Hi. We run dialogue studies for museums and clinics, and we build and repair our own equipment. For the next contracts we need a humanoid upper body with a realistic adult face that talks, looks at people and gestures. We'd build two a year. It stands indoors on its own base, and its eyes should be 1.3 to 1.6 m above the floor. Our motion software has 41 channels, so I want 41 driven axes, covering single fingers and the face as well as the big joints. It must be able to face anyone up to 90 degrees to either side, reach at least 500 mm from shoulder to fingertip, hold 200 g in each hand, and lift an arm from hanging to level within two seconds.

Visitors get close. It mustn't tip when someone pushes with a fifth of its weight at 1.5 m. The base gets 850 x 850 mm of floor, and two people carry it, so 50 kg at most. Staff stand behind it or at its left and must be able to stop it from either place. Nothing may restart by itself, and an arm mustn't drop when the power goes. The skin has to come off for washing without unplugging anything. Supply is 230 V, 400 W. The computer stays outside and talks over two RS-485 lines with 9-pin D-sub plugs. Our cameras have a 12 mm barrel and must see from the eyes. Two table microphones and three small audio and camera units, the longest 160 mm, stand on the base.

Aim for 20,000 euros each in parts and outside work, with no tooling that needs hundreds of robots to pay back. We have an ordinary job shop with lathes, mills, saws and welding, and suppliers for castings, forgings, sheet work, mouldings, printing, rubber, gears, coating and circuit boards.

**Design reasoning**

**What the 41 axes have to do**

I spend the channels as follows: one at the waist, two for shrugging, seven in each arm, ten on the fingers, four in the neck and ten in the face. The face gets three for the eyes, two lids, two brows, two mouth corners and the jaw. A neck that turns 60 degrees doesn't cover the 90 asked for. A waist that also turns 60 does.

The heaviest arm load is a straight, level arm with 200 g in the palm. I estimate 1.2 kg of upper arm at 110 mm, 0.65 kg of forearm at 270 mm, a hand of 0.08 kg at 450 mm and the load at 465 mm. That makes 0.44 kg m, or 4.3 N m at the shoulder.

**A base that people can push**

A fifth of 44 kg is 86 N, which at 1.5 m gives 129 N m. Feet under the legs of a 570 x 485 mm pedestal would stand 229 mm from the middle, and 432 N x 0.229 m is only 99 N m, so it would tip. I weld an outrigger under each leg, which puts the feet 800 mm apart both ways and gives 432 x 0.4 = 173 N m. Feet 683 mm apart would give 148, and with the arms outstretched the robot would tip once its weight lay 22 mm off the middle: half of 683, less 300 for the push and 20 for the arms. At 800 mm it may lie 80 mm off. On two feet, each outrigger bends under 216 N x 0.214 m = 46 N m, or 103 MPa in its 42 x 8 mm at the leg, where the steel yields at 235. A cabinet as wide as the feet would do the same, but with more panel to carry.

The frame is 25 mm steel tube with a 1.5 mm wall. The mass limit settles the panels: they cover about 1.25 m², so 2 mm sheet would add 12 kg to the 0.8 mm that I use, and take the robot past 50 kg. The supplies and motor drivers sit low, on a tray. Four posts 155 mm high lift the torso, so that the waist motor can hang down behind it without touching the pedestal's top. The audio units stand there too. The eyes come to 1,449 mm.

**Turning the torso**

The waist axle runs in two 6005 bearings, 26 mm apart between their middles. The push puts 86 N x 0.6 m = 52 N m on them, or 2.0 kN each, where such a bearing stands about 6 kN. A geared motor drives the axle by toothed belt.

**Strength at the shoulder without a heavy arm**

A 28 mm planetary motor gives 3 N m, too little for 4.3 directly. A larger motor on the axle would have only 59 mm before it met the neck, so it would stick out beside the body. I lay the swing motors across the chest and gear them by belt, 18 to 52 teeth: 3 x 2.89 x 0.94 = 8.1 N m at 62 degrees a second.

For the spread, the motor lies in the upper arm and its bevel pinion walks round a fixed wheel, 15 to 45 teeth, for 8.5 N m at 60 degrees a second. The elbow works the same way with a faster motor in the forearm: 5.6 N m, where 1.2 is needed. The upper arm's twist has spur gears and 2.7 N m. Each 28 mm motor's pinion has two bearings of its own, so belt pull and tooth load stay off the gearhead.

**Fingers pulled from the chest**

Five micro servos in the hand would be at least 12 mm thick however they lie, in a palm 9 mm thick. Their 100 g would also raise the wrist's tilting load from about 0.24 to 0.31 N m, above the servo's rated 0.3.

So ten servos sit on a deck low in the chest and pull tendons through sheaths. The price is friction. Over 1,050 degrees of bends, about 37% of the pull arrives: 0.3 N m / 8 mm x 0.37 = 14 N. On an 8 mm lever and an 80 mm finger that is 1.4 N at the tip, before the opening cord takes its share. Crossed cords make the outer joints follow, so one servo closes a whole finger.

**A head that stays up**

Four standard servos stack in the neck for shift, turn, tilt and nod. The shift axis carries most: 1.9 kg x 9.81 x 0.26 m x sin 8° = 0.7 N m, against 1.5 rated. Each joint has a bearing or pivot opposite its servo. These servos go limp without power, so springs centre the shift and the tilt and carry the weight of the face.

**One skin over moving levers**

A hard face in moving segments would show its joints. I use one soft silicone skin, 2.5 mm thick, over a printed skull. Levers at brows and mouth corners, and the jaw, end in buttons that snap into the skin, so they push as well as pull. A slit from the nape's cable hole to the hem lets the skin come off with the cables in place, and a lace closes it.

The cameras sit in the eyeballs, in 12.2 mm bores. Eyes and lids are swung by cranks in slotted tails. A lid needs 35 degrees each way. On centres of 38 mm a 22 mm crank reaches just 35.4, at its dead point, so the lids get 26 mm cranks.

**Making two a year**

The cost aim rules out castings and injection moulds. Flat aluminium plates are laser-cut, and their seats and threads are machined afterwards, so I build torso, joints and neck from plates and sawn bars that meet square. Axles are turned from stainless 303. In each arm, the two pieces that hold a pressed axle are 7075, for the hoop stress. Palms, finger links, skull, eyes and levers are printed in PA12, where free shapes cost nothing extra. Only the skin needs a mould.

Motors, servos, bevel gears, belts, bearings, springs, cameras, loudspeaker and supplies are bought.

**Power, stops and cables**

24 V feeds nine geared motors and 7.5 V feeds 32 servos. A stop button at the rear and one on the left each drop a contactor that cuts both drive rails, and only a reset button closes it again. Relays then short the motors, so a raised arm sinks at an estimated 5 degrees a second. Brakes at each joint would hold it, but add weight and cost.

The main loom is gripped at the pedestal and at the chest, with 500 mm between them where the waist's range needs 470. Each arm's bundle is tied at upper arm, elbow and wrist, and hangs free between.

A voice from beside the robot wouldn't seem to come from its mouth. So a small active loudspeaker sits in a plate across the front of the chest, where 60 mm of height are free between the finger servos and those of the shrug. Its 24 V and its sound come up with the main loom.

**Building and repairing it**

Frame, tray and waist come first, then cage, neck, shrug drives, servo boards and loudspeaker. Upper arm, forearm and hand are each built on the bench and hung one after the other, from the shoulder down. The head goes on as a unit, then skull, skin and the remaining panels. For a new waist belt, the sensor under the pulley unscrews from below and tips out.

**Check against the brief**

The model that follows doesn't have the changes named below yet. They must be in before it is released for building.

- 41 axes: met, 1 + 2 + 14 + 10 + 4 + 10.
- Talking: met. Jaw and mouth move, and the voice comes from the loudspeaker in the chest, 350 mm under the mouth.
- Realistic face: adult size, 146 mm wide. How lifelike it looks has to be judged on a first skin.
- Eye height: met, 1,449 mm of 1,300 to 1,600.
- Facing people: met, 120 degrees each way against 90.
- Reach: met, 194 + 180 + 36 + 64 + 80 = 554 mm against 500.
- 200 g a hand: the arm carries it. The grip is to be tested, since with little over 1 N at each fingertip the object must lie in curled fingers.
- Lifting an arm: 1.5 s at rated speed, to be tested with starting and stopping.
- Floor space: met, 829 x 828 mm over the outriggers, within 850.
- Mass: estimated at 44 kg, to be weighed. Brakes and covers must stay within the 6 kg left to the limit.
- Tipping: 173 against 129 N m with the weight centred. Outstretched arms take up to 2 x 4.3 = 8.6 N m of that, which leaves 164. To be tested.
- Stops and restart: met, by two stop buttons and a contactor that only the reset button closes.
- Arm without power: missed. It sinks slowly, but its wrist and the forearm's turn go limp, and the hand drops with what it holds. All three joints need a brake or a self-locking gear that holds 0.5 N m, about twice the wrist's 0.24, and whose weight adds to the arm's load. Still to be checked are its fit in the wrist and that the tilt servo, which carries the bend's, stays below its rated 0.3 N m. To be tested.
- Washing the skin: met, as its slit lets the plugged-in cables pass.
- 230 V: met. 400 W: not shown. The supplies could deliver 650 W together, so the boards need a common current limit, to be worked out and then tested.
- Serial lines, cameras, audio units: met, with two D-sub 9 sockets, 12.2 mm bores for the 12 mm barrels and places on the pedestal's top.
- 20,000 euros: not costed. Parts and outside work must be priced before release. Printing, plate work and bought servos serve it.
- Tooling: met, since only the skin needs a mould.

Guarding is missed: belts and gears run open, where a visitor's finger or hair can be drawn in. They need covers, whose shape, fixing and room over each joint's range have to be worked out. The elbow can also pinch a finger in its crook, with up to 8.4 N m: the force there has to be calculated and the motor's current limit set to suit.

Weak spots that stay open: the jaw has 0.78 N m where I expect the skin to need 0.65 at full gape, which has to be measured. The skin's hem brushes the shoulder pads in wide turns, so it must be cut higher there. A shrug lifts only those pads, not the arms: the buyer has yet to say whether that will do. Under the chin the skin thins to an estimated 1.6 mm at one edge, and must be thickened.

design.py (build123d, millimetres) builds the pieces and their assembly, and ends with product, the parts list, where each made piece names the folder of its shop programs. Its other words: bodies: what moves as one, the first standing still; joins: how the copies of a body hold; joints: a tree, each at 0 in the pose drawn; loops: pins that close a linkage; couples: gears, screws, belts and cables; springs: their two ends; cables: drawn only; order: each copy with the way it comes from, and how far; show: about six seconds of the product at work; bends: pressed aside as the other moves; yearly: how many are made in a year; spec: the ratings, loads, sizes and flows of such a product; drives: what moves each axis; tools: tool points with their payload. Part 1 of 6:

FILE: design.py
"""Humanoid upper body with a lifelike face: 41 driven axes on a welded pedestal. It faces +x.
Pieces and places are drawn in the pedestal's own frame, in which it faces -y and its left arm is at +x."""

import functools
import math
from bisect import bisect
from collections import defaultdict
from contextlib import contextmanager
from itertools import accumulate

from build123d import *


# ---- Pose: degrees from upright, with the arms hanging and the palms forward
POSE = {"waist": 5, "neck turn": 4, "neck tilt": -3, "eye pan": 6, "jaw": 4}
ARM_POSE = {"left": dict(swing=36, spread=35, twist=14, elbow=95, forearm=-97, tilt=-14, bend=-41),
            "right": dict(swing=9, spread=11, twist=10, elbow=37, forearm=-109, tilt=-13, bend=-28)}
FINGER_POSE = {"left": dict(thumb=0.25, index=0.1, middle=0.3, ring=0.3, little=0.65),  # curl from 0 to 1
               "right": dict(thumb=0.1, index=0.1, middle=0.1, ring=0.1, little=0.1)}
ARM_RANGE = dict(swing=(-50, 180), spread=(0, 180), twist=(-80, 60), elbow=(-10, 130), forearm=(-180, 0), tilt=(-25, 55), bend=(-70, 90))
FINGER_RANGE = [(-10, 80), (0, 90), (0, 80)]  # knuckle, middle and tip joints
RANGE = {"waist": (-60, 60), "shrug": (0, 15), "neck shift": (-8, 8), "neck turn": (-60, 60), "neck tilt": (-15, 15), "neck nod": (-20, 20),
         "eye tilt": (-20, 20), "eye pan": (-30, 30), "lid": (0, 70), "brow": (-8, 8), "mouth": (-8, 8), "jaw": (0, 20)}

# ---- Standard parts
CLEAR = {2: 2.4, 3: 3.4, 4: 4.5, 5: 5.5, 6: 6.6}  # clearance holes
PITCH = {2: 0.4, 3: 0.5, 4: 0.7, 5: 0.8, 6: 1, 8: 1.25}
CAP_HEAD = {2: (3.8, 1.5), 3: (5.5, 2.5), 4: (7, 3), 5: (8.5, 4), 6: (10, 5)}  # ISO 4762: head, key
SUNK_HEAD = {3: (6.72, 2), 4: (8.96, 2.5), 5: (11.2, 3), 6: (13.44, 4)}  # ISO 10642: head, key
BUTTON_HEAD = {3: (5.7, 1.65, 2), 4: (7.6, 2.2, 2.5)}  # ISO 7380: head, height, key
PAN_HEAD = {2.2: (4.2, 1.8, 1.7), 2.9: (5.5, 2.4, 2.3), 4.2: (8, 3.4, 3.3)}  # tapping screws: head, height, pilot hole
NUT = {2: (4, 1.6), 3: (5.5, 2.4), 4: (7, 3.2), 5: (8, 4.7), 8: (13, 4)}  # ISO 4032, and ISO 4035 for M8: across flats, height
SHIM, CLINCH_D = (10, 16, 0.5), 4.2  # DIN 988, changed at assembly to set end play and mesh; a self-clinching standoff M3
CLIP_SCREW, CLIP_RUBBER = {8: 11.5, 16: 14.5}, {8: (4, 275), 16: (7, 294)}  # P-clips, by their bundle: from it to the screw; the liner's straight run and its arc
CLIP_W, CLIP_T, CLIP_LINER, CLIP_BEND, CLIP_HOLE, CLIP_WIDE = 12, 0.8, 1.5, 1.5, 5.3, 14.4
CLIP_WALL, CLIP_LEG = CLIP_T + CLIP_LINER, 2 * CLIP_T + 0.2
BEARINGS = {"6005": (25, 47, 12, 32, None), "6805": (25, 37, 7, 28.8, None), "6802": (15, 24, 5, 17.9, None), "6902": (15, 28, 7, 19.2, None),
            "F6805": (25, 37, 7, 28.8, (39, 1.5)), "F6800": (10, 19, 5, 12.8, (21, 1))}  # bore, outside, width, inner ring, flange
CIRCLIP = (9.6, 12.8, 1)  # DIN 471 for a shaft of 10: groove, outside, thickness
BUSH, LOCK_WASHER, EARTH_LUG = (6, 8, 3), (4.1, 7.6, 0.9), (8, 1.6, 4.2, 14)  # the lug: wide, thick, tube, from the stud to its end
TOOTHED_WASHER = (4.3, 8, 0.5)  # DIN 6798 A, pressed flat
LOCATOR, LOCATOR_HOLE = (3, 12), 3.02  # a dowel that is pressed half into one piece, and the reamed hole of the other
SEAT_TIGHT, SLIP, GLUE_GAP, RUN_GAP = 0.02, 0.05, 0.2, 0.3  # a bearing in its housing; a shaft or spigot in its bore; a pin that is glued into, or runs in, a printed or cut piece
PIN_FIT = 0.03  # in printed pieces, solid steel pins are pressed into bores reamed so much under their size, and run in bores reamed so much over it
SMALL_SEAT = BEARINGS["F6800"][1] - SEAT_TIGHT / 2
PIVOT_D, PIVOT_HOLE, INSERT = 4, 4 + RUN_GAP, (3, 4)  # small shoulder screws; a heat-set insert: thread, outside
SHOULDER_SCREW = {4: (3, 7, 2), 6: (5, 10, 3)}  # thread, which is as long as wide; head and its height
MOTOR = dict(gear=(28, 48), can=(24, 36), boss=14, shaft=(8, 22), flat=1, pcd=22, screws=(45, 135, 225, 315))  # planetary gear motor, (diameter, length)
FAST_MOTOR = {**MOTOR, "gear": (28, 40)}  # one stage less
SMALL_MOTOR = dict(gear=(22, 26), can=(21, 30), boss=9, shaft=(6, 14), flat=0.5, pcd=17, screws=(90, 270))
MOTOR_WEB, JOURNAL, JOURNAL_COLLAR, BEARING_SUNK = 3, 15 + SEAT_TIGHT / 2, 17.5, 0.4  # each pinion of a 28 mm motor runs in two bearings of its own, and the motor's shaft only turns it
SERVO = dict(length=40.4, width=20, ears=54.5, holes=49.5, rows=(-5, 5), hole=3.4, up=10, down=26.7, axis=10.1, collar=(13, 12), disc=(20, 15.5, 3), pcd=14, screws=(0, 90, 180, 270), thread=3)  # standard servo; disc: diameter, top, thickness
MICRO = dict(length=22.8, width=12.2, ears=32.3, holes=27.8, rows=(0,), hole=2.4, up=6.8, down=15.9, axis=6.1, collar=(11.6, 10.8), disc=(12, 13.8, 2.5), pcd=8, screws=(0, 180), thread=2)  # micro servo
EAR_T, WINDOW_PLAY, END_NOTCH, SIDE_NOTCH = 2.5, 0.5, (4.5, 3), (4, 1.5)  # notches let the lead of a standard and of a micro servo through its window: wide, deep
POT_D, POT_FEET, POT_GRIP, POT_H, POT_SHAFT = 20, 28, 7, 17, (4, 12)  # flange potentiometer
POT_LONG_SHAFT, POT_FLAT = 28, 1.5  # the flat faces square to the feet at the middle of the 340 degree track, which so takes in each joint's range
WAIST_POT, WAIST_POT_SHAFT, WAIST_POT_HOLES = (20, 27), (6, 19), 12
WAIST_STUB, HOSE = (6, 20), (5.8, 8.6, 24)  # a hose couples the potentiometer to the pulley; unscrewed from below, the potentiometer tips out with it and lets a new belt in

# ---- Pedestal
PEDESTAL_W, PEDESTAL_D, PEDESTAL_H = 570, 485, 650
TUBE, TUBE_WALL, TOP_T, PANEL_T, TRAY_T = 25, 1.5, 2, 0.8, 2
EDGE_BREAK = 0.2  # the cut edges of top and panels are chamfered on both sides before coating
FRAME_X, FRAME_Y = (PEDESTAL_W - 2 - TUBE) / 2, (PEDESTAL_D - 2 - TUBE) / 2  # middles of the legs
FOOT_H, FOOT_PLATE_T, LOW_RAIL_Z = 16, 8, 45
OUTRIGGER, OUTRIGGER_WAY, OUTRIGGER_W = 214, 53, (42, 28)  # the feet stand 800 apart both ways
TOP_RAIL_Z = PEDESTAL_H - TOP_T - TUBE / 2
TRAY_Z = LOW_RAIL_Z + TUBE / 2 + TRAY_T
BEARER, FRAME_EARTH_Y = (30, 10), 150
PANEL_SCREW, TRAY_SCREW = 150, 190  # from the middle of a rail
LOOM_AT, LOOM_HOLE = (-30, 188), 25.3
GLAND, GLAND_THREAD, GLAND_NUT = (29, 28), (25, 9, 1.5), (32, 6)  # M25 x 1.5: across flats, high; across, long, pitch
SUPPLIES = {"Motor supply": ((215, 115, 30), (-150, 125)), "Servo supply": ((215, 115, 30), (-150, -5))}  # size, place on the tray
SUPPLY_HOLES, RELAY_AT, RELAY, RELAY_HOLES = (150, 50), (60, 130), (50, 36, 36), 62
FUSE_AT, FUSE_BLOCK, FUSE_HOLES, EARTH_AT, TERMINAL_PITCH = (170, 130), (84, 50, 30), 96, (-15, 60), (9.5, 12)
EARTH_BAR_AT, EARTH_BAR, EARTH_BAR_HOLES = (60, 50), (60, 24, 6), 72
RELAY_WAYS, FUSE_WAYS, EARTH_WAYS = 4, 6, 5  # terminals along each side
DRIVER_BOARD, DRIVER_AT, STANDOFF = (110, 84), [(x, -140) for x in (-130, 0, 130)], 8
BOARD_T, BOARD_EDGE, BOARD_CORNER, BOARD_HOLE = 1.6, 4, 2, 3.2
DRIVER_PLUGS = dict(power=(-36, -34), bus=(-36, 35), motors=[(x, -34) for x in (-10, 12, 34)], sensors=[(x, 35) for x in (-10, 12, 34)])
SERVO_PLUGS = dict(power=(0, -37), bus=(0, 38), standard=[(x, y) for x in (-25, 25) for y in (-17, -27)], micro=[(x, 27 - 7 * k) for x in (-25, 25) for k in range(6)])
WRIST_PLUGS = dict(feed=(0, -6.5), servos=[(x, 1) for x in (-5, 5)])
INLET_AT, INLET_CUT = (-180, 150), (27.5, 47.5)  # IEC 60320 C14 on the rear panel
STOP_AT, RESET_AT, SIDE_STOP_AT, STOP_HOLE = (200, 605), (120, 605), (140, 605), 22.3  # 22 mm buttons: two on the rear panel, one near the front of the left side
SERIAL_AT, SERIAL_CUT, SERIAL_HOLES = [(60, 150), (120, 150)], (20, 11), 25  # D-sub 9
VENTS, VENT, VENT_Z, PANEL_EARTH_AT = 9, (6, 70), (260, 520), (-110, 150)
PREAMP, PREAMP_AT, PREAMP_TURN, PREAMP_PLUGS, XLR_D = (45, 158, 50), (-116, 132), 6, (-42, 36), 19
AUDIO_UNIT, AUDIO_AT, CONVERTER, CONVERTER_AT = (96, 74, 46), (-34, 119), (48, 74, 46), (44, 119)
AUDIO_KNOBS, MICROPHONES = [(-24, -14), (16, -14)], [(-226, -40), (180, -39)]

# ---- Waist
POST_D, POST_H, POST_X, POST_Y = 28, 155, 74, 41
BASE, BASE_CORNER = (176, 106, 10), 5
BASE_Z = PEDESTAL_H + POST_H + BASE[2]
BOX_W, BOX_D, BOX_T, BOX_H = 128, 100, 10, 88
BOX_X, BOX_FOOT_Y, BOX_TOP_Y, BOX_Z = (BOX_W - BOX_T) / 2, 22, 42, BASE_Z + BOX_H
WAIST_DRUM, WAIST_SPIGOT, WAIST_PCD = (88, 20), (56, 18), 72
WAIST_FLANGE, WAIST_PILOT, FLANGE_PCD = (80, 6), (20, 3), 48
AXLE_D, AXLE_PCD, AXLE_SCREWS = 25, 17, (90, 180, 270)
DOWEL, DOWEL_DEPTH, DOWEL_HOLE = (4, 24), 10, 4.02  # it is pressed so deep into an axle, and the reamed holes of pulley and fork block slip over it
BELT_PITCH, BELT_W, BELT_T, PITCH_LINE = 5, 10, 1.6, 0.57  # HTD 5M
SHOULDER_CENTRES, WAIST_CENTRES = 67, 69.7  # belts of 64 and 65 teeth
TENSION_PLAY, TENSION_SCREW, TENSION_LOBE = 1, 21, (5, 22)  # motor and pinion slide so far each way; two screws beside the belt lock them, in a lobe of their plate
BIG_TEETH, SMALL_TEETH, GROOVE = 52, 18, (1.6, 2.2, 6, 0.5)  # the HTD 5M groove: radius of its floor, depth, degrees of its flanks, radius of the tips
BIG_R, SMALL_R = (n * BELT_PITCH / math.pi / 2 - PITCH_LINE for n in (BIG_TEETH, SMALL_TEETH))
PULLEY_HUB, PULLEY_FACE, PULLEY_FLANGE, PULLEY_RECESS = (28.5, 3), 11, (85, 1.5), 4
PULLEY_H = PULLEY_HUB[1] + PULLEY_FACE + PULLEY_FLANGE[1]
BELT_FLANGE_T, BELT_FLANGE_PCD, BELT_FLANGE_SCREWS = 2, 66, (30, 150, 270)  # the second rim of the waist's pulley
PINION_FLANGE, PINION_HOUSING, PINION_HOUSING_FLANGE = (32, 1.5), (30, 20), (49, 4)
BEARING_SPACER, END_GAP, LAND_PLAY = (25.1, 28.5, 14), 0.3, 0.1  # a pulley's screws clamp both inner rings and the spacer: the axle ends short of its recess, and the housing's land is shorter than the spacer
MOTOR_PLATE_T, MOTOR_TO_BELT, MOTOR_PLATE_Y = 8, 22.5, (27, 43)

# ---- Chest
CAGE_W, CAGE_FRONT, CAGE_BACK, CAGE_Z, CAGE_TOP, FLOOR_T = 165, -62, 53, 930, 1215, 10
BAR, REAR_BAR, BEAM_H, BEAM_Z = 14, 25, 22, 1121
FLOOR_Z, CAGE_X, FRONT_Y, REAR_Y = CAGE_Z + FLOOR_T, (CAGE_W - BAR) / 2, CAGE_FRONT + BAR / 2, CAGE_BACK - REAR_BAR / 2
SPAN, GAP, GAP_Y, TOP_BAR_Z = CAGE_W - 2 * BAR, CAGE_BACK - REAR_BAR - CAGE_FRONT - BAR, (CAGE_BACK - REAR_BAR + CAGE_FRONT + BAR) / 2, CAGE_TOP - BAR / 2
SILL_X, SILL_Y, REAR_PAIR = 52, 24, 6  # screws from the middle of their bar
SILL_HEADS, FLOOR_PIN, FLOOR_PIN_X, EDGE_HOLE = 62, (4, 18), -42, (4, 8)  # screws in the front sill's face; a pin under the floor; a tapped hole in the front edges of floor and waist top
DECK_POST, DECK, DECK_POSTS = 40, (132, 92, 5), (60, 40)
DECK_Z = FLOOR_Z + DECK_POST + DECK[2]
FINGER_ROWS, FINGER_PITCH = {"right": (-43.5, -24), "left": (-46.5, 11)}, 22  # first drum of each hand
TENDON_ASIDE = {"right": 8, "left": 5.5}  # from a drum to its sheath: the far row's tendons pass between the near row's drums
TENDON_DRUM, TENDON_R, TENDON_Z = (19, 5.5), 8, DECK_Z + MICRO["disc"][1] + 2.75
ANCHOR, ANCHOR_Y, ANCHOR_SCREWS, ANCHOR_GAUGE = (112, 20, 4), 26, 5, 13  # an angle: long, each leg, thick; its heel; its screws, and how far from the heel they stand
SHEATH_D, SHEATH_SEAT = 2.5, (2.7, 6)
ADJUSTER, ADJUSTER_HEAD, ADJUSTER_OUT = (3, 10), (5, 8), 3  # a barrel adjuster for each sheath, kept set by a nylon patch on its thread, and how far it stands out
BACK_PLATE, BACK_Z, BACK_SCREW, SERVO_BOARD, SERVO_BOARD_X = (96, 2), 1066, 28, (64, 88), 34
SPEAKER, SPEAKER_RIM, SPEAKER_SCREWS = (80, 40, 27), (100, 46, 2), (45, 18)  # its case and its rim: wide, high, deep
SPEAKER_PLATE, SPEAKER_Z, SPEAKER_PLATE_SCREW = (56, 3), 1036, 20
LOOM_CLIP, LOOM_CLIP_Z, ARM_CLIP, ARM_CLIP_Z = 16, 1118, 16, 1160  # each clip has the size of the wrapped bundle that it grips
HEAD_CLIP, HEAD_CLIP_Y, NAPE_CLIP_X = 8, 22, -24  # the head's leads have one on the head's deck and one on the rear bar
SHRUG_SERVO, SHRUG_BRIDGE_T, SHRUG_SEAT, SHRUG_CRANK = (28, 1106), 5, -2.5, -24  # x and z of its axis; y of its ears; the crank at rest
SHRUG_PIVOT, SHRUG_LEVER, SHRUG_POST, PAD_PIVOT = (41, 1250), 22, (16, 5), (6, 20)
ROD, ROD_PIN, ROD_ROOM = (9, 2.5), (4, 18), 3  # steel: it buckles at 1000 N, and the stalled servo pushes with 630
PAD_AT, PAD, PAD_WALL, PAD_ARM = (88, -22, 1261), (31, 46, 18), 3, (3, 22.5)
PAD_SLOTS, PAD_SLOT, PAD_SLOT_PITCH, PAD_SLOT_Z = 4, (6, 7), 10, 7  # in its outer side

# ---- Shoulder
SHOULDER = (155, -18, 1216)  # where the swing and spread axes meet
SPACER, SHOULDER_T, SHOULDER_R, SHOULDER_CHIN = (10, 6), 8, 42, 1148
SHOULDER_X = CAGE_W / 2 + SPACER[1] + SHOULDER_T  # outer face of the plate
SHOULDER_BOLTS = [(FRONT_Y, 1176), (REAR_Y, 1176), (REAR_Y, 1192)]
GUIDE, GUIDE_AT, GUIDE_FRONT = (40, 68, 3), (-8.5, 15.5, 1158), 26  # a curved shield that leads the arm's trunk past the belt: radius, high, wall; its axis, from the plate's face; y of its front edge
GUIDE_FOOT, GUIDE_SCREWS = 18, (12, 21)
HOUSING, HOUSING_IN, HOUSING_OUT, HOUSING_FLANGE, HOUSING_PCD, HOUSING_WELL = 50, 17, 11.5, (68, 4), 59, 0.5
STRAP, STRAP_SCREWS, STRAP_SPACER, AXLE_HEAD_T = (52, 38, 3), 43.5, (3.2, 6, 7), 6
FORK, CHEEK_T, CHEEK_R, BLOCK_HALF, WHEEL_PCD = 21, 6, 19, 17.5, 28  # half the room between the cheeks
BLOCK_X, BLOCK_T, BLOCK_SCREW, BLOCK_SEAT = SHOULDER_X + HOUSING_OUT + PULLEY_H - SHOULDER[0], 12, (4, 8), 6.5
BLOCK_DOWEL, WHEEL_DOWELS, LUG_DOWEL, PIVOT_SET_SCREW = 13.5, (0, 180), (8, -1.3), 1.5
BEVEL_MODULE, BEVEL_TEETH, BEVEL_FACE, WHEEL_ROOM = 1, (15, 45), 7, (4.8, 12)
PIVOT_AXLE, LUG_T, LUG_R, LUG_AT, LUG_FOOT, LUG_SCREW = 12, 8, 11, -15, 18, 13
PRESS = 0.04  # interference of an axle in its lug

# ---- Arm: depths are measured along the limb from its joint
DRUM_D, DRUM_TOP, DRUM_END, DRUM_NECK, MOTOR_SEAT = 54, 26, 62, (31.5, 8), 46
SLEEVE_L, SLEEVE_WALL = 16.8, 1.5  # holds a bevel pinion's bearings
SPINE, SPINE_X, SPINE_SCREW = (8, 22), -20, 6
TWIST_AT, TWIST_MOTOR_WAY, TWIST_TOP, TWIST_T, TWIST_POCKET = (21, 16), 140, 116, 14, 9  # the twist axis lies beside the spread motor's tail
TWIST_KEY = (5, 12)  # a hole for the key to the potentiometer's set screw, and its direction
SPUR_MODULE, TWIST_TEETH, FOREARM_TEETH, SPUR_FACE, BACKLASH = 0.8, (18, 52), 34, 6, 0.08
BRIDGE_TOP, BRIDGE_T, BRIDGE_D, BRIDGE_PCD, BRIDGE_SCREW, BRIDGE_DOWEL = 140, 8, 44, 22, 16, 8
UPPER_ARM, FOREARM, WRIST = 194, 180, 36
FOREARM_HEAD, FOREARM_HEAD_TOP, HEAD_LIP, HEAD_WELL, HEAD_SCREW, HEAD_SCREW_Z, FLANGE_SCREW = (30, 36), 25, 21.5, SLEEVE_L + 0.1, 14.5, -31, 11
ELBOW_TAIL, TIE_HOLE, WRIST_TIE, BUNDLE = (-19, -15, 6), 3.2, 21, 11  # the cables are tied to the inner cheek's tail, and to an ear beside the wrist's board
ELBOW_HEADS, FOREARM_HEADS = [(7, 14), (-14, 26)], [(5, -67), (5, -78)]  # screws in the faces of the inner elbow cheek and of the forearm's plates
FOREARM_PLATE_T, END_TOP, END_T, END_SCREW, FOREARM_SERVO_AT = 3, 127, 10, 8, (SERVO["axis"], 25.3)
WRIST_BASE, WRIST_SCREW, WRIST_BOARD, WRIST_BOARD_AT, WRIST_BOARD_SCREW = (28, 4), 9.5, (36, 24), (-21, 19.5), (14, 26.5)
WRIST_STEP = (24, 1.5)  # keeps the wrist's flange clear of the servo's gear
WRIST_TOP = FOREARM - END_TOP - END_T - 2 - SPUR_FACE
WRIST_U = dict(half=17, reach=WRIST / 2 - 2, width=18, t=2, bolt=5, thread=2)  # half the room between the legs; from the axis to the web
CRADLE_WALL, CRADLE_POST, PILOT_DEPTH = 3.6, 11.5, 7

# ---- Hand: the origin lies on the wrist's bend axis
PALM_T, PALM_EDGE = 9, [(-16, -9), (-31, -36), (-31, -41), (-9, -50), (9, -56), (31, -49), (31, -36), (21, -23), (0, -23), (0, -18), (-14, -18), (-14, -9)]
KNUCKLES = {"index": ((27, 0, -57), (0, -4, 0)), "middle": ((9, 0, -64), (0, 0, 0)), "ring": ((-9, 0, -57), (0, 4, 0)), "little": ((-27, 0, -49), (0, 10, 0)), "thumb": ((35, -7, -21), (-4, -22, -55))}  # place, turn
PINNED_FROM = {"middle": 1, "ring": -1, "index": 1, "little": -1, "thumb": 1}  # the knuckles are staggered: in this order, reamer, pin and punch have a straight way in from that side
PHALANGES, FINGER_W, KNUCKLE_D, TONGUE, FINGER_PIN = (34, 26, 20), 9, 8.6, 3.4, (2, 8)
TENDON_Y, ROOT_Y, GUIDE_Y, CORD_Y = 4.8, 7, 9, 6.2  # eyelets from the middle of a link; the tendon's on both sides of the knuckle, where it needs most lever; the cord's on the palm
EYELET_AT, EYELET_T, EYELET, CORD_EYELET, THUMB_STEM = 8, 3, 1.5, 2, 9
HEEL, SLOT_FLOOR, PALM_SLOT_FLOOR = (3, 4.6), 4.8, 5.3  # a tongue's heel stops on the floor of its fork when the finger opens
LINK_CORD, SHEAVE_GROOVE = 0.4, (0.8, 1.4)  # a crossed cord through each of the first two links makes the next joint follow the one before; its groove: wide, deep
FORK_SHEAVE, TONGUE_SHEAVES = 3.2, (3.2, 3.6)  # the radii that it runs on: in a fork's cheek, and on the tongues of the second link and the tip
CORD_CHANNEL = 0.5  # for this share of its run, where it lies close under the link's side, the cord's bore is an open channel
SHEAVE_X = (FINGER_W + TONGUE) / 4 + RUN_GAP / 2

# ---- Neck: the origin lies on the floor, under the turning axis
NECK_Y, SHIFT_Z, TILT_Z, NOD_Z = -25, 1186, 1348, 1406
YOKE_T, YOKE_HOLE, YOKE_BRIDGE = 2, 3, 2  # the plate between the neck's two brackets: each spring hooks through a hole and round the bridge beside it
NECK_U = dict(half=24.5, reach=(NOD_Z - TILT_Z - YOKE_T) / 2 - 3, width=24, t=3, bolt=6, thread=3)
NECK_PLATE_T, LEAN_T, NECK_PIVOT, TIE, TIE_SCREW = 6, 5, (6, 6), (48, 4, 28), 9
SERVO_SEAT = NECK_U["half"] - SERVO["disc"][1]
MOUNT_AT, IDLER_AT = SERVO_SEAT - NECK_PLATE_T / 2, 0.5 + NECK_PLATE_T / 2 - NECK_U["half"]  # middles of the two plates in each neck joint
RAIL_SCREWS, RAIL_Y, RAIL_Z = (FRONT_Y - NECK_Y + 3, REAR_Y - NECK_Y), (CAGE_FRONT - NECK_Y + TIE[1], CAGE_BACK - NECK_Y), (1170, CAGE_TOP - BAR)
LEAN_Y, LEAN_WAIST, PLATFORM_Z, PLATFORM_SCREWS = (-22, 42), (15, 1222), 1236, (-14, 34)
TURN_DECK_Z, TURN_DECK_T, TURN_DECK_Y, TURN_DECK_SCREW, TURN_DECK_TAB = 1262, 8, 23, 18, (20, 0.1)  # a tab on each side rests in a notch of its cheek: wide, play
HUB_Z, HUB_FLANGE, HUB_SCREWS, HUB_SEAT, COLUMN_SCREWS = 1271, (56, 6), (0, 180, 270), (6, 2.5), (18, 10)
COLLAR, COLLAR_WALL, COLLAR_SPOKE, COLLAR_SCREW = (88, 29), 3, (12, 4), (22, -8)  # across and high; its spokes, wide and thick; x and y of their screws
SPRINGS = {"shift": (1, 7.5, 18, 6, 36), "head": (0.9, 6, 47, 2, 59)}  # wire, outside, coils, newtons that part them, between its anchors with the head upright
SPRING_POSTS, SPRING_POST = {"Spring post": 5, "Long spring post": 10}, (4, 2.8, 1.8, 4)  # from foot to groove; across, the groove across and wide, length of its M3 thread
SHIFT_SPRINGS = [((25, 44), -68), ((28, -17), 28)]  # each one's post on the idle cheek, as y and z from the axis, and the way to its post on the rail
TILT_SPRING_X, NOD_SPRING_Y = 32, 26  # their levers
BUFFER, BUFFER_AT, BUFFER_HOLE = (4, 10, 6), 22, 17  # a rubber sleeve on the rail stops the idle cheek at 9 degrees each way

# ---- Head: the origin is the middle of the nod axis
HEAD_DECK, HEAD_DECK_Z, SIDE_X, SIDE_T = (-40, 46), 18, 30, 3
NOD_SCREWS, SIDE_SCREWS, HATCH_SCREW, BROW_BAR, BROW_BAR_AT = ((-14, 34), (-8, 8)), (-18, 36), 14, 10, (-38, 96)
POST_SCREWS, POST_FOOT, POST_ARM, PILLAR, FACE_SCREW_Z = [(-23, -32), (-4, -26)], 4, (8, 12, 21), (5, 12, 9), 16  # pillar: wide, deep, above the eyes
CRANKS, CRANK_T, CRANK_CENTRES, TILT_CENTRES, PEG, TAIL_T = {"Face crank": 22, "Lid crank": 26}, 2.5, 38, 58, (2.6, 3), 2.7
FRAME_LUG, CARRIER_LUG, LID_PIN, TILT_PIN, EYE_PIN = (2.8, 6), (6.3, 10.4), (3, 10), (3, 12), (2, 20)
EYE_CORD, CAMERA_LEAD = 26.5, (4, 4)  # an elastic cord draws the eyes' tails together, and takes up their play; the hole for a camera's lead and micro plug, and its place
PAN_DISC_Z, LID_MIDDLE, LID_EDGE = 6, 110, (32, 118)  # lid angles rise from straight ahead
BROW_SERVO, MOUTH_SERVO, JAW_AT = (-70, 95), (-56, -20), (-30, -8)
BROW_LINE, MOUTH_LINE = [(15, -96, 91), (21, -102, 81), (28, -103.5, 71)], [(15, -77, -20), (24, -85, -20), (26, -93, -20)]
SKIN_BALL, SKIN_BUTTON, SKIN_BOSS, BUTTON_PLAY = 6, (3, 1.8, 7, 1.2), 12, 0.2  # each lever ends in a ball and a button (neck and head, across and long), over which a boss in the mask is stretched
JAW_Z, JAW_SIDE_T, JAW_HUB, CHIN_BUTTON = (-38, -31), 6.4, 12, (0, -105, -39)  # a flat horseshoe, hung from a pivot on each side plate
JAW_OUTSIDE, JAW_INSIDE, JAW_ANGLE = [(-56, 10), (17, -88, 8), (0, -94, 12)], (12, -56, 14), (-48, -35)  # its rounds, as (x, y, radius); from where to where each side rises from it
CHIN_PAD, CHIN_PAD_Y, CHIN_POST = (26, 20, 3), -90, 10  # it bears on the skin under the chin, so that the button need not pull the mouth open
JAW_SERVO_AT, JAW_CRANK, JAW_LINK, JAW_LUG = (-54, -2), (14, 3), (30, 8, 2.7), (-76, -25)  # crank: long, thick; link: long, wide, thick
TEETH_R, TEETH_Y, TEETH, BITE, PALATE_Z, TEETH_SCREWS = 19, -88, 10, (-18, -23), -8, (-99, -91)
CAMERA_D, CAMERA_BACK, NAPE = 12, 4, (16, 6)  # NAPE: the cable hole and its height
NAPE_SLOT, NAPE_SLIT = 8, 1.5  # from that hole to the rims of hatch and mask, which so come off with the cables in place
EYE_WINDOW, MOUTH_WINDOW = (54, (23, 92)), (44, -5)  # in the skull
# ---- Skin. The head's origin is the middle of the nod axis.
SKIN, CHIN_SKIN = 2.5, 5  # wall of the mask, and under its chin
SKULL_WALL, SKULL_PLAY, SKULL_SPLIT, SKULL_BASE = 2, 0.4, -20, -30
EYE_X, EYE_Y, EYE_Z, EYE_R = 31, -97, 43, 14
LID_GAP, LID_WALL = 0.5, 1.2
EYE_OPENING, MOUTH_OPENING, MOUTH_Z = (28, 18), (36, 8), -20
CHIN_Y, JAW_SLOPE, LEVEL_Z = -100, 0.24, 60  # the jaw line rises from the chin to the nape; sections lie level from the brow up
HEAD_ROWS = [  # height at the face, front, back, half width, widest at, fullness of the front, taper toward the face
    (-66, -98, 69, 62, 4, 2.0, 0.62), (-63, -106, 70, 63, 3, 2.1, 0.6), (-57, -111, 71, 64, 0, 2.2, 0.56), (-46, -112, 72, 65, -6, 2.4, 0.48),
    (-20, -112, 75, 67, -18, 2.7, 0.28), (10, -113, 79, 70, -34, 2.8, 0.08), (43, -113, 82, 72, -38, 2.9, 0), (62, -116, 82, 73, -34, 2.9, 0),
    (80, -115, 78, 72, -28, 2.8, 0), (98, -107, 70, 68, -22, 2.6, 0), (115, -93, 58, 59, -18, 2.4, 0), (130, -73, 41, 45, -16, 2.2, 0),
    (140, -52, 21, 30, -15, 2.1, 0), (145, -35, 4, 16, -15, 2, 0), (147, -23, -7, 6, -15, 2, 0)]
NOSE_ROWS = [(-4, 0, 9), (0, 2, 9), (5, 12, 10), (11, 18, 10), (18, 16, 9), (28, 10, 8), (40, 4, 7), (50, 1, 8), (58, 0, 8)]  # height, rise, half width
FEATURES = [  # x, z, rise, half width, half height, lean: mirrored about the middle
    (13, 7, 8, 6, 6, 0), (7, 2, -3, 3, 3, 0),  # wing of the nose, nostril
    (25, 46, -6, 19, 11, 0), (28, 62, 3, 20, 5, -8), (31, 29, -1, 14, 3, 10),  # eye socket, brow, fold under the eye
    (31, 57, -1.5, 13, 2.5, -5), (14, 74, 0.8, 20, 2.5, 0), (14, 83, 0.8, 20, 2.5, 0),  # crease of the lid, ridges of the forehead
    (38, 12, 4, 17, 16, 0), (25, -10, -3, 16, 4, -58), (36, -19, -4, 5, 7, 0),  # cheek, fold and dimple beside the mouth
    (0, -18, 2, 24, 18, 0), (7, -13, 4, 9, 4, -10), (6, -28, 4, 10, 4, 10), (0, -6, -1, 3, 5, 0),  # muzzle, lips, philtrum
    (0, -37, -1, 15, 4, 0), (0, -50, 2, 17, 9, 0), (22, -20, -2, 4, 5, 0)]  # groove, chin, corner of the mouth
EAR_AT, EAR_LEAN, EAR_SPLAY = (68, -38, 17), 20, 18
EAR_OUTLINE = [(0, 32), (11, 29), (17, 17), (16, 2), (10, -13), (5, -26), (-2, -32), (-8, -27), (-10, -14), (-13, -2), (-13, 14), (-9, 27)]  # back, up
NECK_ROWS = [(1250, -63, 72, 66, 40), (1268, -63, 72, 66, 34), (1282, -63, 72, 65, 24), (1296, -63, 71, 64, 11), (1315, -62, 70, 62, 2), (1340, -60, 67, 60, 0), (1390, -60, 67, 60, 0)]  # height, front, back, half width, flare over the shoulder
NECK_HEM = [(0, 1258), (33, 1258), (40, 1269), (62, 1279), (92, 1291), (120, 1301)]  # x, z of the neck's lower edge
BACK_HEM = [(0, 1258), (40, 1280)]  # y, z: it rises toward the back, so that it turns clear of the shrug's pivots
NECK_BLEND, THROAT_Y, JAW_STEP = (1300, 1350), -62, 0.3  # between these heights the neck takes the outline of the jaw line, and behind the chin that of the throat
LACE_HOLE, LACE_X, LACE_ROWS = 2, 7, range(1292, 1373, 20)  # a lace closes the slit at the nape
CAP_RIM, CAP_TILT, CAP_LEAN, CAP_TURN, CLOTH = 53, 19, 7, 33, 1.5  # height of the rim over the nod axis, its slopes back and aside, and how far the cap is turned
CAP_ROWS = [(0, 1, 0, 0), (22, 1.02, 1, -1), (48, 0.99, 4, -3), (72, 0.89, 6, -5), (88, 0.74, 5, -9), (100, 0.55, 1, -16), (112, 0.33, -6, -25), (125, 0.12, -12, -32)]  # height, scale, shift across, shift back
CAP_PANEL = (0.24, 74, 30)  # the stiff panels over the peak: swell, its height and spread
PEAK_REACH, PEAK_SPAN, PEAK_DROOP, PEAK_T = 62, 46, (4, 50), 3  # droop in the middle and at the sides
STRAP_OPENING, CAP_STRAP = (46, 17, 20), (24, 1.5)  # wide, high, above the rim; the strap under it: degrees each way, and how far it stands out
CAP_SECTIONS, CAP_SEAMS, SEAM_HALF = 14, 5, 1  # the piping on each seam, in degrees

# ======== Features
X, Y, Z = Vector(1, 0, 0), Vector(0, 1, 0), Vector(0, 0, 1)
ON, UNDER = (Align.CENTER, Align.CENTER, Align.MIN), (Align.CENTER, Align.CENTER, Align.MAX)
BOTH = (-1, 1)


def polar(radius, degrees, z=0.0):
    return Vector(radius * math.cos(math.radians(degrees)), radius * math.sin(math.radians(degrees)), z)


def circle(pcd, z=0.0, angles=(45, 135, 225, 315)):
    return [polar(pcd / 2, a, z) for a in angles]


def grid(xs, ys, zs):
    """Every point that these coordinates give; a single number stands for itself."""
    xs, ys, zs = ((v,) if isinstance(v, (int, float)) else v for v in (xs, ys, zs))
    return [Vector(x, y, z) for x in xs for y in ys for z in zs]


def pair(half, middle=0.0):
    return middle - half, middle + half


def seat(origin, z, x=None):
    return (Plane(origin, x_dir=x, z_dir=z) if x else Plane(origin, z_dir=z)).location


def moved(place, points):
    return [(place * Pos(p)).position for p in points]


def pegs(d, length, way, points, mode=Mode.ADD):
    """Round bosses that start at the points and run along way."""
    with Locations(*[seat(p, way) for p in points]):
        Cylinder(d / 2, length, align=ON, mode=mode)


def holes(d, depth, way, points):
    pegs(d, depth, way, points, Mode.SUBTRACT)


def sunk_holes(thread, depth, way, points):
    """Clearance holes, countersunk for ISO 10642."""
    holes(CLEAR[thread], depth, way, points)
    with Locations(*[seat(p, way) for p in points]):
        Cone(SUNK_HEAD[thread][0] / 2, CLEAR[thread] / 2, (SUNK_HEAD[thread][0] - CLEAR[thread]) / 2, align=ON, mode=Mode.SUBTRACT)


def block(xs, ys, zs, mode=Mode.ADD):
    with Locations((sum(xs) / 2, sum(ys) / 2, sum(zs) / 2)):
        Box(abs(xs[1] - xs[0]), abs(ys[1] - ys[0]), abs(zs[1] - zs[0]), mode=mode)


def strut(d, points):
    """A round bar that curves through the points."""
    path = Edge.make_spline([Vector(p) for p in points])
    sweep(Face(Wire.make_circle(d / 2, Plane(path @ 0, z_dir=path % 0))), path)


def outline(*rounds):
    """A face whose edge runs anticlockwise, like a belt, round circles (x, y, radius); a negative radius is a hollow corner."""
    runs, edges = [], []
    for (x0, y0, r0), (x1, y1, r1) in zip(rounds, rounds[1:] + rounds[:1]):
        heading = math.degrees(math.atan2(y1 - y0, x1 - x0) + math.asin((r0 - r1) / math.hypot(x1 - x0, y1 - y0)))
        runs.append((Vector(x0, y0) + polar(r0, heading - 90), Vector(x1, y1) + polar(r1, heading - 90)))
    for (a, b), (c, _) in zip(runs, runs[1:] + runs[:1]):
        edges.append(Edge.make_line(a, b))
        if (c - b).length > 1e-6:
            edges.append(Edge.make_tangent_arc(b, b - a, c))
    return Face(Wire(edges))


def panel(us, vs, corner=0.0):
    """A rectangle between these edges, with round corners."""
    (u0, u1), (v0, v1) = sorted(us), sorted(vs)
    return outline((u0 + corner, v0 + corner, corner), (u1 - corner, v0 + corner, corner), (u1 - corner, v1 - corner, corner), (u0 + corner, v1 - corner, corner))


def plate(plane, face, thickness, mode=Mode.ADD):
    """The face on that plane, extruded evenly to both sides."""
    extrude(plane * face, thickness / 2, both=True, mode=mode)


def turned(*profile):
    """A body of revolution about z, from (diameter, z) points round its section."""
    revolve(Face(Wire.make_polygon([(d / 2, 0, z) for d, z in profile])), Axis.Z)


def hexagon(flats, z0, z1, mode=Mode.ADD):
    extrude(Face(Wire.make_polygon([polar(flats / math.sqrt(3), a, z0) for a in range(0, 360, 60)])), z1 - z0, dir=Z, mode=mode)


def ear_holes(servo, place=Location(), z=0.0):
    return moved(place, grid(pair(servo["holes"] / 2, servo["axis"] - servo["length"] / 2), servo["rows"], z))


def disc_holes(servo, place=Location(), z=0.0):
    return moved(place, circle(servo["pcd"], z, servo["screws"]))


def lead_root(servo, way):
    """Where a servo's lead leaves the foot of its case, at an end (x) or a side (y)."""
    return Vector(servo["axis"] + {1: 0, 0: -4, -1: -servo["length"]}[round(way.X)], way.Y * servo["width"] / 2, 4 - servo["down"])


def servo_window(servo, place, thickness, hole=None, lead=Y):
    """The window and ear holes for a servo whose ears lie at that place, cut through to both sides. It is notched at both ends, or for a micro servo on the side of its lead."""
    with Locations(place * Pos(servo["axis"] - servo["length"] / 2, 0)):
        Box(servo["length"] + WINDOW_PLAY, servo["width"] + WINDOW_PLAY, 2 * thickness, mode=Mode.SUBTRACT)
        if servo is SERVO:
            Box(servo["length"] + WINDOW_PLAY + 2 * END_NOTCH[1], END_NOTCH[0], 2 * thickness, mode=Mode.SUBTRACT)
    if servo is MICRO:
        with Locations(place * Pos(*tuple(lead_root(servo, lead))[:2])):
            Box(SIDE_NOTCH[0], WINDOW_PLAY + 2 * SIDE_NOTCH[1], 2 * thickness, mode=Mode.SUBTRACT)
    holes(hole or servo["thread"], 2 * thickness, Plane(place).z_dir, ear_holes(servo, place, -thickness))


def two_seats(size, length):
    """A bore with a seat for that bearing in each end, as (diameter, z) from the top down to z = 0."""
    seat_d, deep = BEARINGS[size][1] - SEAT_TIGHT / 2, BEARINGS[size][2] + BEARING_SUNK
    end = [(seat_d + 0.6, 0), (seat_d, 0.3), (seat_d, deep), (BEARINGS[size][1] - 2, deep)]
    return [*((d, length - z) for d, z in end), *end[::-1]]


def flank(module, teeth, thinning):
    """Points (radius, half angle) up an involute flank of 20 degrees, from root to tip."""
    pitch = module * teeth / 2
    base, root, tip = pitch * math.cos(math.radians(20)), pitch - 1.25 * module, pitch + module

    def half(r):
        roll = math.acos(min(base / r, 1))
        return math.degrees((math.pi * module / 2 - thinning) / 2 / pitch + math.tan(math.radians(20)) - math.radians(20) - math.tan(roll) + roll)

    low = max(base, root + 0.1 * module)
    return [(r, half(r)) for r in (root, low, (low + tip) / 2, tip)]


def spur(teeth):
    """The section of a spur gear, with a tooth on +x."""
    side, edges = flank(SPUR_MODULE, teeth, BACKLASH), []
    for k in range(teeth):
        up, down, following = ([polar(r, 360 * n / teeth + way * a) for r, a in side] for n, way in ((k, -1), (k, 1), (k + 1, -1)))
        edges += [Edge.make_line(*up[:2]), Edge.make_three_point_arc(*up[1:]), Edge.make_line(up[3], down[3]), Edge.make_three_point_arc(*down[:0:-1]), Edge.make_line(down[1], down[0]), Edge.make_line(down[0], following[0])]
    return Face(Wire(edges))


# ======== Bought parts
def make_cap_screw(d, length):
    head, key = CAP_HEAD[d]
    with BuildPart() as screw:
        turned((0, -length), (0.76 * d, -length), (d, 0.12 * d - length), (d, 0), (head, 0), (head, 0.9 * d), (head - 0.2 * d, d), (0, d))
        hexagon(key, 0.45 * d, d, Mode.SUBTRACT)
    return screw.part


def make_sunk_screw(d, length):
    head, key = SUNK_HEAD[d]
    with BuildPart() as screw:
        turned((0, -length), (0.8 * d, -length), (d, 0.1 * d - length), (d, (d - head) / 2), (head, 0), (0, 0))
        hexagon(key, -0.44 * d, 0, Mode.SUBTRACT)
    return screw.part


def make_button_screw(d, length):
    head, high, key = BUTTON_HEAD[d]
    with BuildPart() as screw:
        turned((0, -length), (0.76 * d, -length), (d, 0.12 * d - length), (d, 0), (head, 0), (head, 0.15 * high), (0.8 * head, 0.65 * high), (0.45 * head, high), (0, high))
        hexagon(key, 0.4 * high, high, Mode.SUBTRACT)
    return screw.part


def make_tapping_screw(d, length):
    head, high, _ = PAN_HEAD[d]
    with BuildPart() as screw:
        turned((0, -length), (0.2 * d, -length), (d, 0.8 * d - length), (d, 0), (head, 0), (head, 0.58 * high), (0.66 * head, high), (0, high))
        for a, b in ((0.28, 0.06), (0.06, 0.28)):
            block(pair(a * head), pair(b * head), (0.46 * high, high), Mode.SUBTRACT)
    return screw.part


def make_set_screw(d, length):
    with BuildPart() as screw:
        turned((0, -length), (0.76 * d, -length), (d, 0.12 * d - length), (d, 0), (0, 0))
        hexagon(d / 2, -0.5 * d, 0, Mode.SUBTRACT)
    return screw.part


def make_shoulder_screw(d, shoulder):
    thread, head, high = SHOULDER_SCREW[d]
    with BuildPart() as screw:
        turned((0, -thread), (0.8 * thread, -thread), (thread, -0.9 * thread), (thread, 0), (d - SLIP, 0), (d - SLIP, shoulder), (head, shoulder), (head, shoulder + high), (0, shoulder + high))
        hexagon(d / 2, shoulder + 0.5, shoulder + high, Mode.SUBTRACT)
    return screw.part


def make_insert(length):
    thread, outside = INSERT
    with BuildPart() as insert:
        turned((thread, -length), (outside, -length), (outside, 0), (thread, 0))
    return insert.part


def make_clip_band(d):
    """A P-clip whose bundle runs along y, with its screw at +x."""
    loop, bend, end = d / 2 + CLIP_LINER + CLIP_T / 2, CLIP_BEND + CLIP_T / 2, CLIP_SCREW[d] + CLIP_W / 2
    middle, upper = loop + CLIP_T / 2, CLIP_LEG - CLIP_T / 2
    fall = math.asin((middle - upper - bend) / (loop + bend))
    knee, degrees = (loop + bend) * math.cos(fall), math.degrees(fall)
    with BuildPart() as band:
        with BuildLine(Plane.XZ) as path:
            Line((end, CLIP_T / 2), (0, CLIP_T / 2))
            CenterArc((0, middle), loop, -90, -270 - degrees)
            CenterArc((knee, upper + bend), bend, 180 - degrees, 90 + degrees)
            Line((knee, upper), (end, upper))
        with BuildSketch(Plane(origin=(end, 0, CLIP_T / 2), x_dir=Y, z_dir=-X)):
            Rectangle(CLIP_W, CLIP_T)
        sweep(path=path.line)
        holes(CLIP_HOLE, 5, Z, [(CLIP_SCREW[d], 0, 0)])
        fillet(band.edges().filter_by(Axis.Z).group_by(Axis.X)[-1], 0.4 * CLIP_W)
    return band.part


def make_clip_liner(d):
    """A rubber channel that grips the band's edges."""
    run, arc = CLIP_RUBBER[d]
    with BuildPart() as liner:
        with BuildSketch(Plane.YZ) as channel:
            with Locations((0, (CLIP_WALL - CLIP_T) / 2)):
                Rectangle(CLIP_WIDE, CLIP_WALL + CLIP_T)
            with Locations((0, CLIP_T / 2)):
                Rectangle(CLIP_W + 0.1, CLIP_T + 0.1, mode=Mode.SUBTRACT)
            with Locations((0, -0.5)):
                Rectangle(CLIP_W - 4, 1.2, mode=Mode.SUBTRACT)
        extrude(amount=run)
        revolve(channel.sketch, axis=Axis((0, 0, d / 2 + CLIP_WALL), Y), revolution_arc=arc)
        split(bisect_by=Plane.XY)
    return liner.part


def make_nut(d):
    with BuildPart() as nut:
        hexagon(NUT[d][0], 0, NUT[d][1])
        holes(d, NUT[d][1], Z, [(0, 0, 0)])
    return nut.part


def make_pin(d, length):
    with BuildPart() as pin:
        turned((0, 0), (0.8 * d, 0), (d, 0.1 * d), (d, length - 0.1 * d), (0.8 * d, length), (0, length))
    return pin.part


def make_earth_lug():
    wide, t, tube, length = EARTH_LUG
    with BuildPart() as lug:
        plate(Plane.XY.offset(t / 2), outline((0, 0, wide / 2), (length / 2 + 1, 0, tube / 2)), t)
        pegs(tube, length / 2, X, [(length / 2, 0, tube / 2 + 0.1)])
        holes(4.3, t, Z, [(0, 0, 0)])
    return lug.part


def make_sleeve(bore, outside, length):
    with BuildPart() as sleeve:
        turned((bore, 0), (outside, 0), (outside, length), (bore, length))
    return sleeve.part


def make_circlip():
    with BuildPart() as clip:
        turned((CIRCLIP[0], 0), (CIRCLIP[1], 0), (CIRCLIP[1], CIRCLIP[2]), (CIRCLIP[0], CIRCLIP[2]))
        block((0, CIRCLIP[1]), pair(0.8), (0, CIRCLIP[2]), Mode.SUBTRACT)
    return clip.part


def make_inner_ring(size):
    bore, _, width, inner, _ = BEARINGS[size]
    return make_sleeve(bore, inner, width)


def make_outer_ring(size):
    """With its shields, and its flange at z = 0."""
    _, outside, width, inner, flange = BEARINGS[size]
    rim = [(flange[0], 0), (flange[0], flange[1]), (outside, flange[1])] if flange else [(outside, 0)]
    race = outside - (outside - inner) / 3
    with BuildPart() as outer:
        turned((inner + 0.1, 0.3), (race, 0.3), (race, 0), *rim, (outside, width), (race, width), (race, width - 0.3), (inner + 0.1, width - 0.3))
    return outer.part


def make_gearhead(motor):
    """The face lies on z = 0, and the shaft points up."""
    (d, length), boss, shaft = motor["gear"], motor["boss"], motor["shaft"][0]
    with BuildPart() as gearhead:
        turned((0, -length), (d - 1, -length), (d, 0.5 - length), (d, -0.5), (d - 1, 0), (boss - SLIP, 0), (boss - SLIP, 2), (shaft + 0.1, 2), (shaft + 0.1, -8), (0, -8))
        holes(3, 6, -Z, circle(motor["pcd"], 0, motor["screws"]))
    return gearhead.part


def motor_plug(motor):
    return Vector(motor["can"][0] / 2 + 3, 0, -motor["gear"][1] - 6)


def make_motor_can(motor):
    (d, length), top, plug = motor["can"], -motor["gear"][1], motor_plug(motor)
    with BuildPart() as can:
        turned((0, top - length), (d - 2, top - length), (d, top - length + 1), (d, top - length + 8), (d - 0.8, top - length + 8.4), (d, top - length + 8.8), (d, top), (0, top))  # the seam is the encoder's cap
        block((0, plug.X), pair(5), pair(3, plug.Z))  # keyed plug
    return can.part


def make_motor_shaft(motor):
    d, length = motor["shaft"]
    with BuildPart() as shaft:
        turned((0, -8), (d, -8), (d, length - 0.5), (d - 1, length), (0, length))
        block((d / 2 - motor["flat"], d), pair(d), (MOTOR_WEB, length), Mode.SUBTRACT)
    return shaft.part


def shaft_section(motor):
    """The bore that slips onto its shaft, with the flat that carries the torque."""
    radius = (motor["shaft"][0] + SLIP) / 2
    flat = radius - motor["flat"]
    half = math.sqrt(radius ** 2 - flat ** 2)
    return Face(Wire([Edge.make_three_point_arc((flat, half), (-radius, 0), (flat, -half)), Edge.make_line((flat, -half), (flat, half))]))


def make_servo_case(servo):
    """The underside of the ears lies on z = 0, the long end at -x."""
    middle, (collar, top) = servo["axis"] - servo["length"] / 2, servo["collar"]
    with BuildPart() as case:
        plate(Plane.XY.offset((servo["up"] - servo["down"]) / 2), panel(pair(servo["length"] / 2, middle), pair(servo["width"] / 2), 1), servo["up"] + servo["down"])
        plate(Plane.XY.offset(EAR_T / 2), panel(pair(servo["ears"] / 2, middle), pair(servo["width"] / 2 - 0.5), 1), EAR_T)
        pegs(collar, top, Z, [(0, 0, 0)])
        holes(5.1, 5, -Z, [(0, 0, top)])
        holes(servo["hole"], EAR_T, Z, ear_holes(servo))
    return case.part


def make_servo_disc(servo):
    (d, top, t), low = servo["disc"], servo["collar"][1] - 5
    with BuildPart() as disc:
        turned((0, low), (5, low), (5, top - t), (d, top - t), (d, top), (0, top))
        holes(servo["thread"], t, -Z, disc_holes(servo, z=top))
    return disc.part

def make_potentiometer():
    """Its two feet stand on z = 0, and the shaft points down between them."""
    with BuildPart() as pot:
        pegs(7, POT_GRIP, Z, grid(pair(POT_FEET / 2), 0, 0))
        plate(Plane.XY.offset(POT_GRIP - 1), outline((-POT_FEET / 2, 0, 4), (0, 0, POT_D / 2 + 0.5), (POT_FEET / 2, 0, 4), (0, 0, POT_D / 2 + 0.5)), 2)
        pegs(POT_D, POT_H - POT_GRIP, Z, [(0, 0, POT_GRIP)])
        holes(CLEAR[3], POT_GRIP, Z, grid(pair(POT_FEET / 2), 0, 0))
        holes(POT_SHAFT[0] + 0.1, POT_H - 4, Z, [(0, 0, 0)])
    return pot.part


def make_potentiometer_shaft(length):
    d = POT_SHAFT[0] - SLIP
    with BuildPart() as shaft:
        turned((0, -length), (d - 1, -length), (d, 0.5 - length), (d, POT_H - 4), (0, POT_H - 4))
        block((POT_FLAT, d), pair(d), (-length, 0), Mode.SUBTRACT)
    return shaft.part


def make_waist_potentiometer():
    (d, high), shaft = WAIST_POT, WAIST_POT_SHAFT[0]
    with BuildPart() as pot:
        turned((0, 0), (d, 0), (d, high - 7), (d - 2, high - 7), (d - 2, high - 5), (d, high - 5), (d, high - 2), (11, high - 2), (11, high), (shaft + 0.1, high), (shaft + 0.1, high - 8), (0, high - 8))
        holes(3, 8, Z, grid(pair(WAIST_POT_HOLES / 2), 0, 0))
    return pot.part


def bevel_teeth(teeth, mates):
    """Straight teeth on a cone whose tip is the origin, and the blank's outline as (diameter, z): toe root, toe tip, heel tip, heel root."""
    cone, reach = math.atan2(teeth, mates), BEVEL_MODULE * math.hypot(teeth, mates) / 2
    virtual = teeth / math.cos(cone)

    def heel(r):
        out = r - BEVEL_MODULE * virtual / 2
        return reach * math.sin(cone) + out * math.cos(cone), reach * math.cos(cone) - out * math.sin(cone)

    side = flank(BEVEL_MODULE, virtual, 2 * BACKLASH)
    toe = 1 - BEVEL_FACE / reach
    (root_r, root_z), (tip_r, tip_z) = heel(side[0][0] - 0.3), heel(side[-1][0] - 0.05)
    section = [polar(heel(r)[0] / heel(r)[1], 360 * k / teeth + way * a / math.cos(cone), 1) for k in range(teeth) for way in BOTH for r, a in side[::-way]]
    cones = Solid.make_loft([Wire.make_polygon([p * z for p in section]) for z in (tip_z * toe - 1, root_z + 1)], ruled=True)
    return cones, [(2 * root_r * toe, root_z * toe), (2 * tip_r * toe, tip_z * toe), (2 * tip_r, tip_z), (2 * root_r, root_z)]


SLEEVE_FOOT = MOTOR_SEAT - MOTOR_WEB
SLEEVE_TOP = SLEEVE_FOOT - SLEEVE_L


def make_bevel_pinion():
    cones, blank = bevel_teeth(*BEVEL_TEETH)
    heel, collar, end = blank[3][1], SLEEVE_TOP + BEARING_SUNK, SLEEVE_FOOT - BEARING_SUNK
    with BuildPart() as pinion:
        turned((0, blank[0][1]), *blank, (0, heel))
        add(cones, mode=Mode.INTERSECT)
        turned((0, heel), (blank[3][0], heel), (JOURNAL_COLLAR, heel + 2), (JOURNAL_COLLAR, collar), (JOURNAL, collar), (JOURNAL, end - 0.5), (JOURNAL - 1, end), (0, end))
        extrude(Pos(0, 0, end) * shaft_section(MOTOR), end - MOTOR_SEAT + MOTOR["shaft"][1] + 0.5, dir=-Z, mode=Mode.SUBTRACT)
    return pinion.part


def make_bevel_wheel():
    cones, blank = bevel_teeth(*BEVEL_TEETH[::-1])
    heel = blank[3][1]
    with BuildPart() as wheel:
        turned((0, blank[0][1]), *blank, (0, heel))
        add(cones, mode=Mode.INTERSECT)
        turned((0, heel), (blank[3][0], heel), (blank[3][0] - 1, heel + 2), (WHEEL_PCD + 7, heel + 2), (WHEEL_PCD + 7, FORK), (0, FORK))
        holes(SHIM[1] + 1, FORK, Z, [(0, 0, 0)])
        holes(BEARINGS["F6800"][4][0] + 1, 8, -Z, [(0, 0, FORK)])
        holes(3, 8, -Z, circle(WHEEL_PCD, FORK))
        holes(LOCATOR[0], LOCATOR[1] / 2 + 1, -Z, circle(WHEEL_PCD, FORK, WHEEL_DOWELS))
    return wheel.part


def make_belt(centres):
    """Round the large pulley at the origin and the small one on +x; its teeth are left out."""
    with BuildPart() as belt:
        plate(Plane.XY, outline((0, 0, BIG_R + BELT_T), (centres, 0, SMALL_R + BELT_T)), BELT_W)
        plate(Plane.XY, outline((0, 0, BIG_R), (centres, 0, SMALL_R)), BELT_W, Mode.SUBTRACT)
    return belt.part


def make_levelling_foot():
    with BuildPart() as foot:
        turned((0, -FOOT_H), (25, -FOOT_H), (25, 4 - FOOT_H), (14, 6 - FOOT_H), (8, 6 - FOOT_H), (8, 20), (0, 20))
        hexagon(14, 6 - FOOT_H, -5)
    return foot.part


def make_supply(name):
    """An enclosed supply, with its terminals at +x."""
    length, width, high = SUPPLIES[name][0]
    with BuildPart() as supply:
        block(pair(length / 2), pair(width / 2), (0, high))
        block((length / 2 - 16, length / 2), pair(width / 2 - 4), (14, high), Mode.SUBTRACT)
        pegs(6, 2, Z, grid(length / 2 - 8, [TERMINAL_PITCH[0] * k for k in range(-4, 5)], 14))
        holes(6, 1, -Z, grid(range(-80, 61, 20), range(-40, 41, 20), high))
        holes(4, 6, Z, grid(pair(SUPPLY_HOLES[0] / 2), pair(SUPPLY_HOLES[1] / 2), 0))
    return supply.part


def make_flanged_unit(size, screws, ways):
    """A contactor, fuse block or earth bar on a flange, with a row of terminals along each side."""
    length, width, high = size
    with BuildPart() as unit:
        plate(Plane.XY.offset(1.5), panel(pair(screws / 2 + 5), pair(width / 2), 2), 3)
        block(pair(length / 2), pair(width / 2 - 8), (0, high))
        pegs(6, 6, Z, grid([TERMINAL_PITCH[1] * (k - (ways - 1) / 2) for k in range(ways)], pair(width / 2 - 4), 3))
        holes(CLEAR[4], 3, Z, grid(pair(screws / 2), 0, 0))
    return unit.part


def make_inlet():
    with BuildPart() as inlet:
        plate(Plane.XY.offset(1.5), panel(pair(15.5), pair(25.75), 2), 3)
        block(pair(INLET_CUT[0] / 2 - 0.1), pair(INLET_CUT[1] / 2 - 0.1), (-26, 0))
        block(pair(INLET_CUT[0] / 2 + 0.5), pair(6), (-PANEL_T - 3, -PANEL_T))  # snaps
        block(pair(12.2), (-21, -4.5), (-13, 3), Mode.SUBTRACT)
        pegs(3, 14, Z, [(-7, -14, -13), (7, -14, -13), (0, -10, -13)])
        block(pair(10), (8, 21), (3, 7))  # rocker
    return inlet.part


def make_stop_button():
    with BuildPart() as stop:
        turned((0, -40), (21, -40), (21, -13), (22, -13), (22, 0), (29.5, 0), (29.5, 11), (18, 11), (18, 20), (40, 20), (40, 32), (30, 39), (0, 39))
    return stop.part


def make_reset_button():
    with BuildPart() as reset:
        turned((0, -40), (21, -40), (21, -13), (22, -13), (22, 0), (29.5, 0), (29.5, 11), (23, 11), (23, 12), (0, 12))
    return reset.part


def make_stop_nut():
    return make_sleeve(22, 29, 6)


def make_serial_socket():
    with BuildPart() as socket:
        plate(Plane.XY.offset(0.5), panel(pair(15.4), pair(6.25), 1), 1)
        plate(Plane.XY.offset(-2), outline((-5.5, -1.5, 2.5), (5.5, -1.5, 2.5), (6, 1.5, 2.5), (-6, 1.5, 2.5)), 18)
        holes(3.1, 1, Z, grid(pair(SERIAL_HOLES / 2), 0, 0))
    return socket.part


def make_gland():
    """Closed on the loom, with its shoulder on z = 0."""
    (flats, high), (thread, length, _) = GLAND, GLAND_THREAD
    with BuildPart() as gland:
        turned((0, -length), (thread, -length), (thread, 10), (flats - 1, 10), (flats - 1, high - 5), (LOOM_CLIP + 4, high), (0, high))
        hexagon(flats, 0, 6)
        hexagon(flats, 10, high - 9)
        Hole(LOOM_CLIP / 2)
    return gland.part


def make_gland_nut():
    with BuildPart() as nut:
        hexagon(GLAND_NUT[0], 0, GLAND_NUT[1])
        Hole(GLAND_THREAD[0] / 2)
    return nut.part


def make_desk_unit(size, knobs):
    """A small case on four feet, with knobs on its lid."""
    width, depth, high = size
    with BuildPart() as unit:
        plate(Plane.XY.offset(4 + high / 2), panel(pair(width / 2), pair(depth / 2), 6), high)
        chamfer(unit.edges().group_by(Axis.Z)[-1], 1.5)
        pegs(10, 4, Z, grid(pair(width / 2 - 9), pair(depth / 2 - 9), 0))
        pegs(18, 14, Z, [(x, y, high + 4) for x, y in knobs])
    return unit.part


def make_preamplifier():
    case = make_desk_unit(PREAMP, [(0, -52)])
    with BuildPart() as unit:
        add(case)
        block(pair(14), (-25, 50), (PREAMP[2] + 4, PREAMP[2] + 14))
        pegs(5, 3, Z, [(-17, -32, PREAMP[2] + 4)])  # its lamp
        pegs(XLR_D + 7, 1.5, -X, grid(-PREAMP[0] / 2, PREAMP_PLUGS, 4 + PREAMP[2] / 2))
        holes(XLR_D - SEAT_TIGHT, 13.5, X, grid(-PREAMP[0] / 2 - 1.5, PREAMP_PLUGS, 4 + PREAMP[2] / 2))  # XLR sockets, which grip their plugs
    return unit.part


def make_microphone_plug():
    with BuildPart() as plug:
        turned((0, -12), (XLR_D, -12), (XLR_D, 14), (17, 15), (17, 34), (10, 44), (7, 56), (0, 56))
    return plug.part


def make_microphone():
    with BuildPart() as microphone:
        turned((0, 0), (38, 0), (38, 2), (30, 9), (16, 13), (0, 14))
    return microphone.part


def make_loudspeaker():
    """Its rim lies on z = 0, and it speaks along z."""
    (wide, high, deep), (rim, tall, t) = SPEAKER, SPEAKER_RIM
    with BuildPart() as speaker:
        plate(Plane.XY.offset(t / 2), panel(pair(rim / 2), pair(tall / 2), 3), t)
        block(pair(wide / 2), pair(high / 2), (-deep, 0))
        holes(5, 1, -Z, grid(range(-32, 33, 8), range(-12, 13, 8), t))  # its grille
        holes(CLEAR[3], t, Z, grid(pair(SPEAKER_SCREWS[0]), pair(SPEAKER_SCREWS[1]), 0))
    return speaker.part
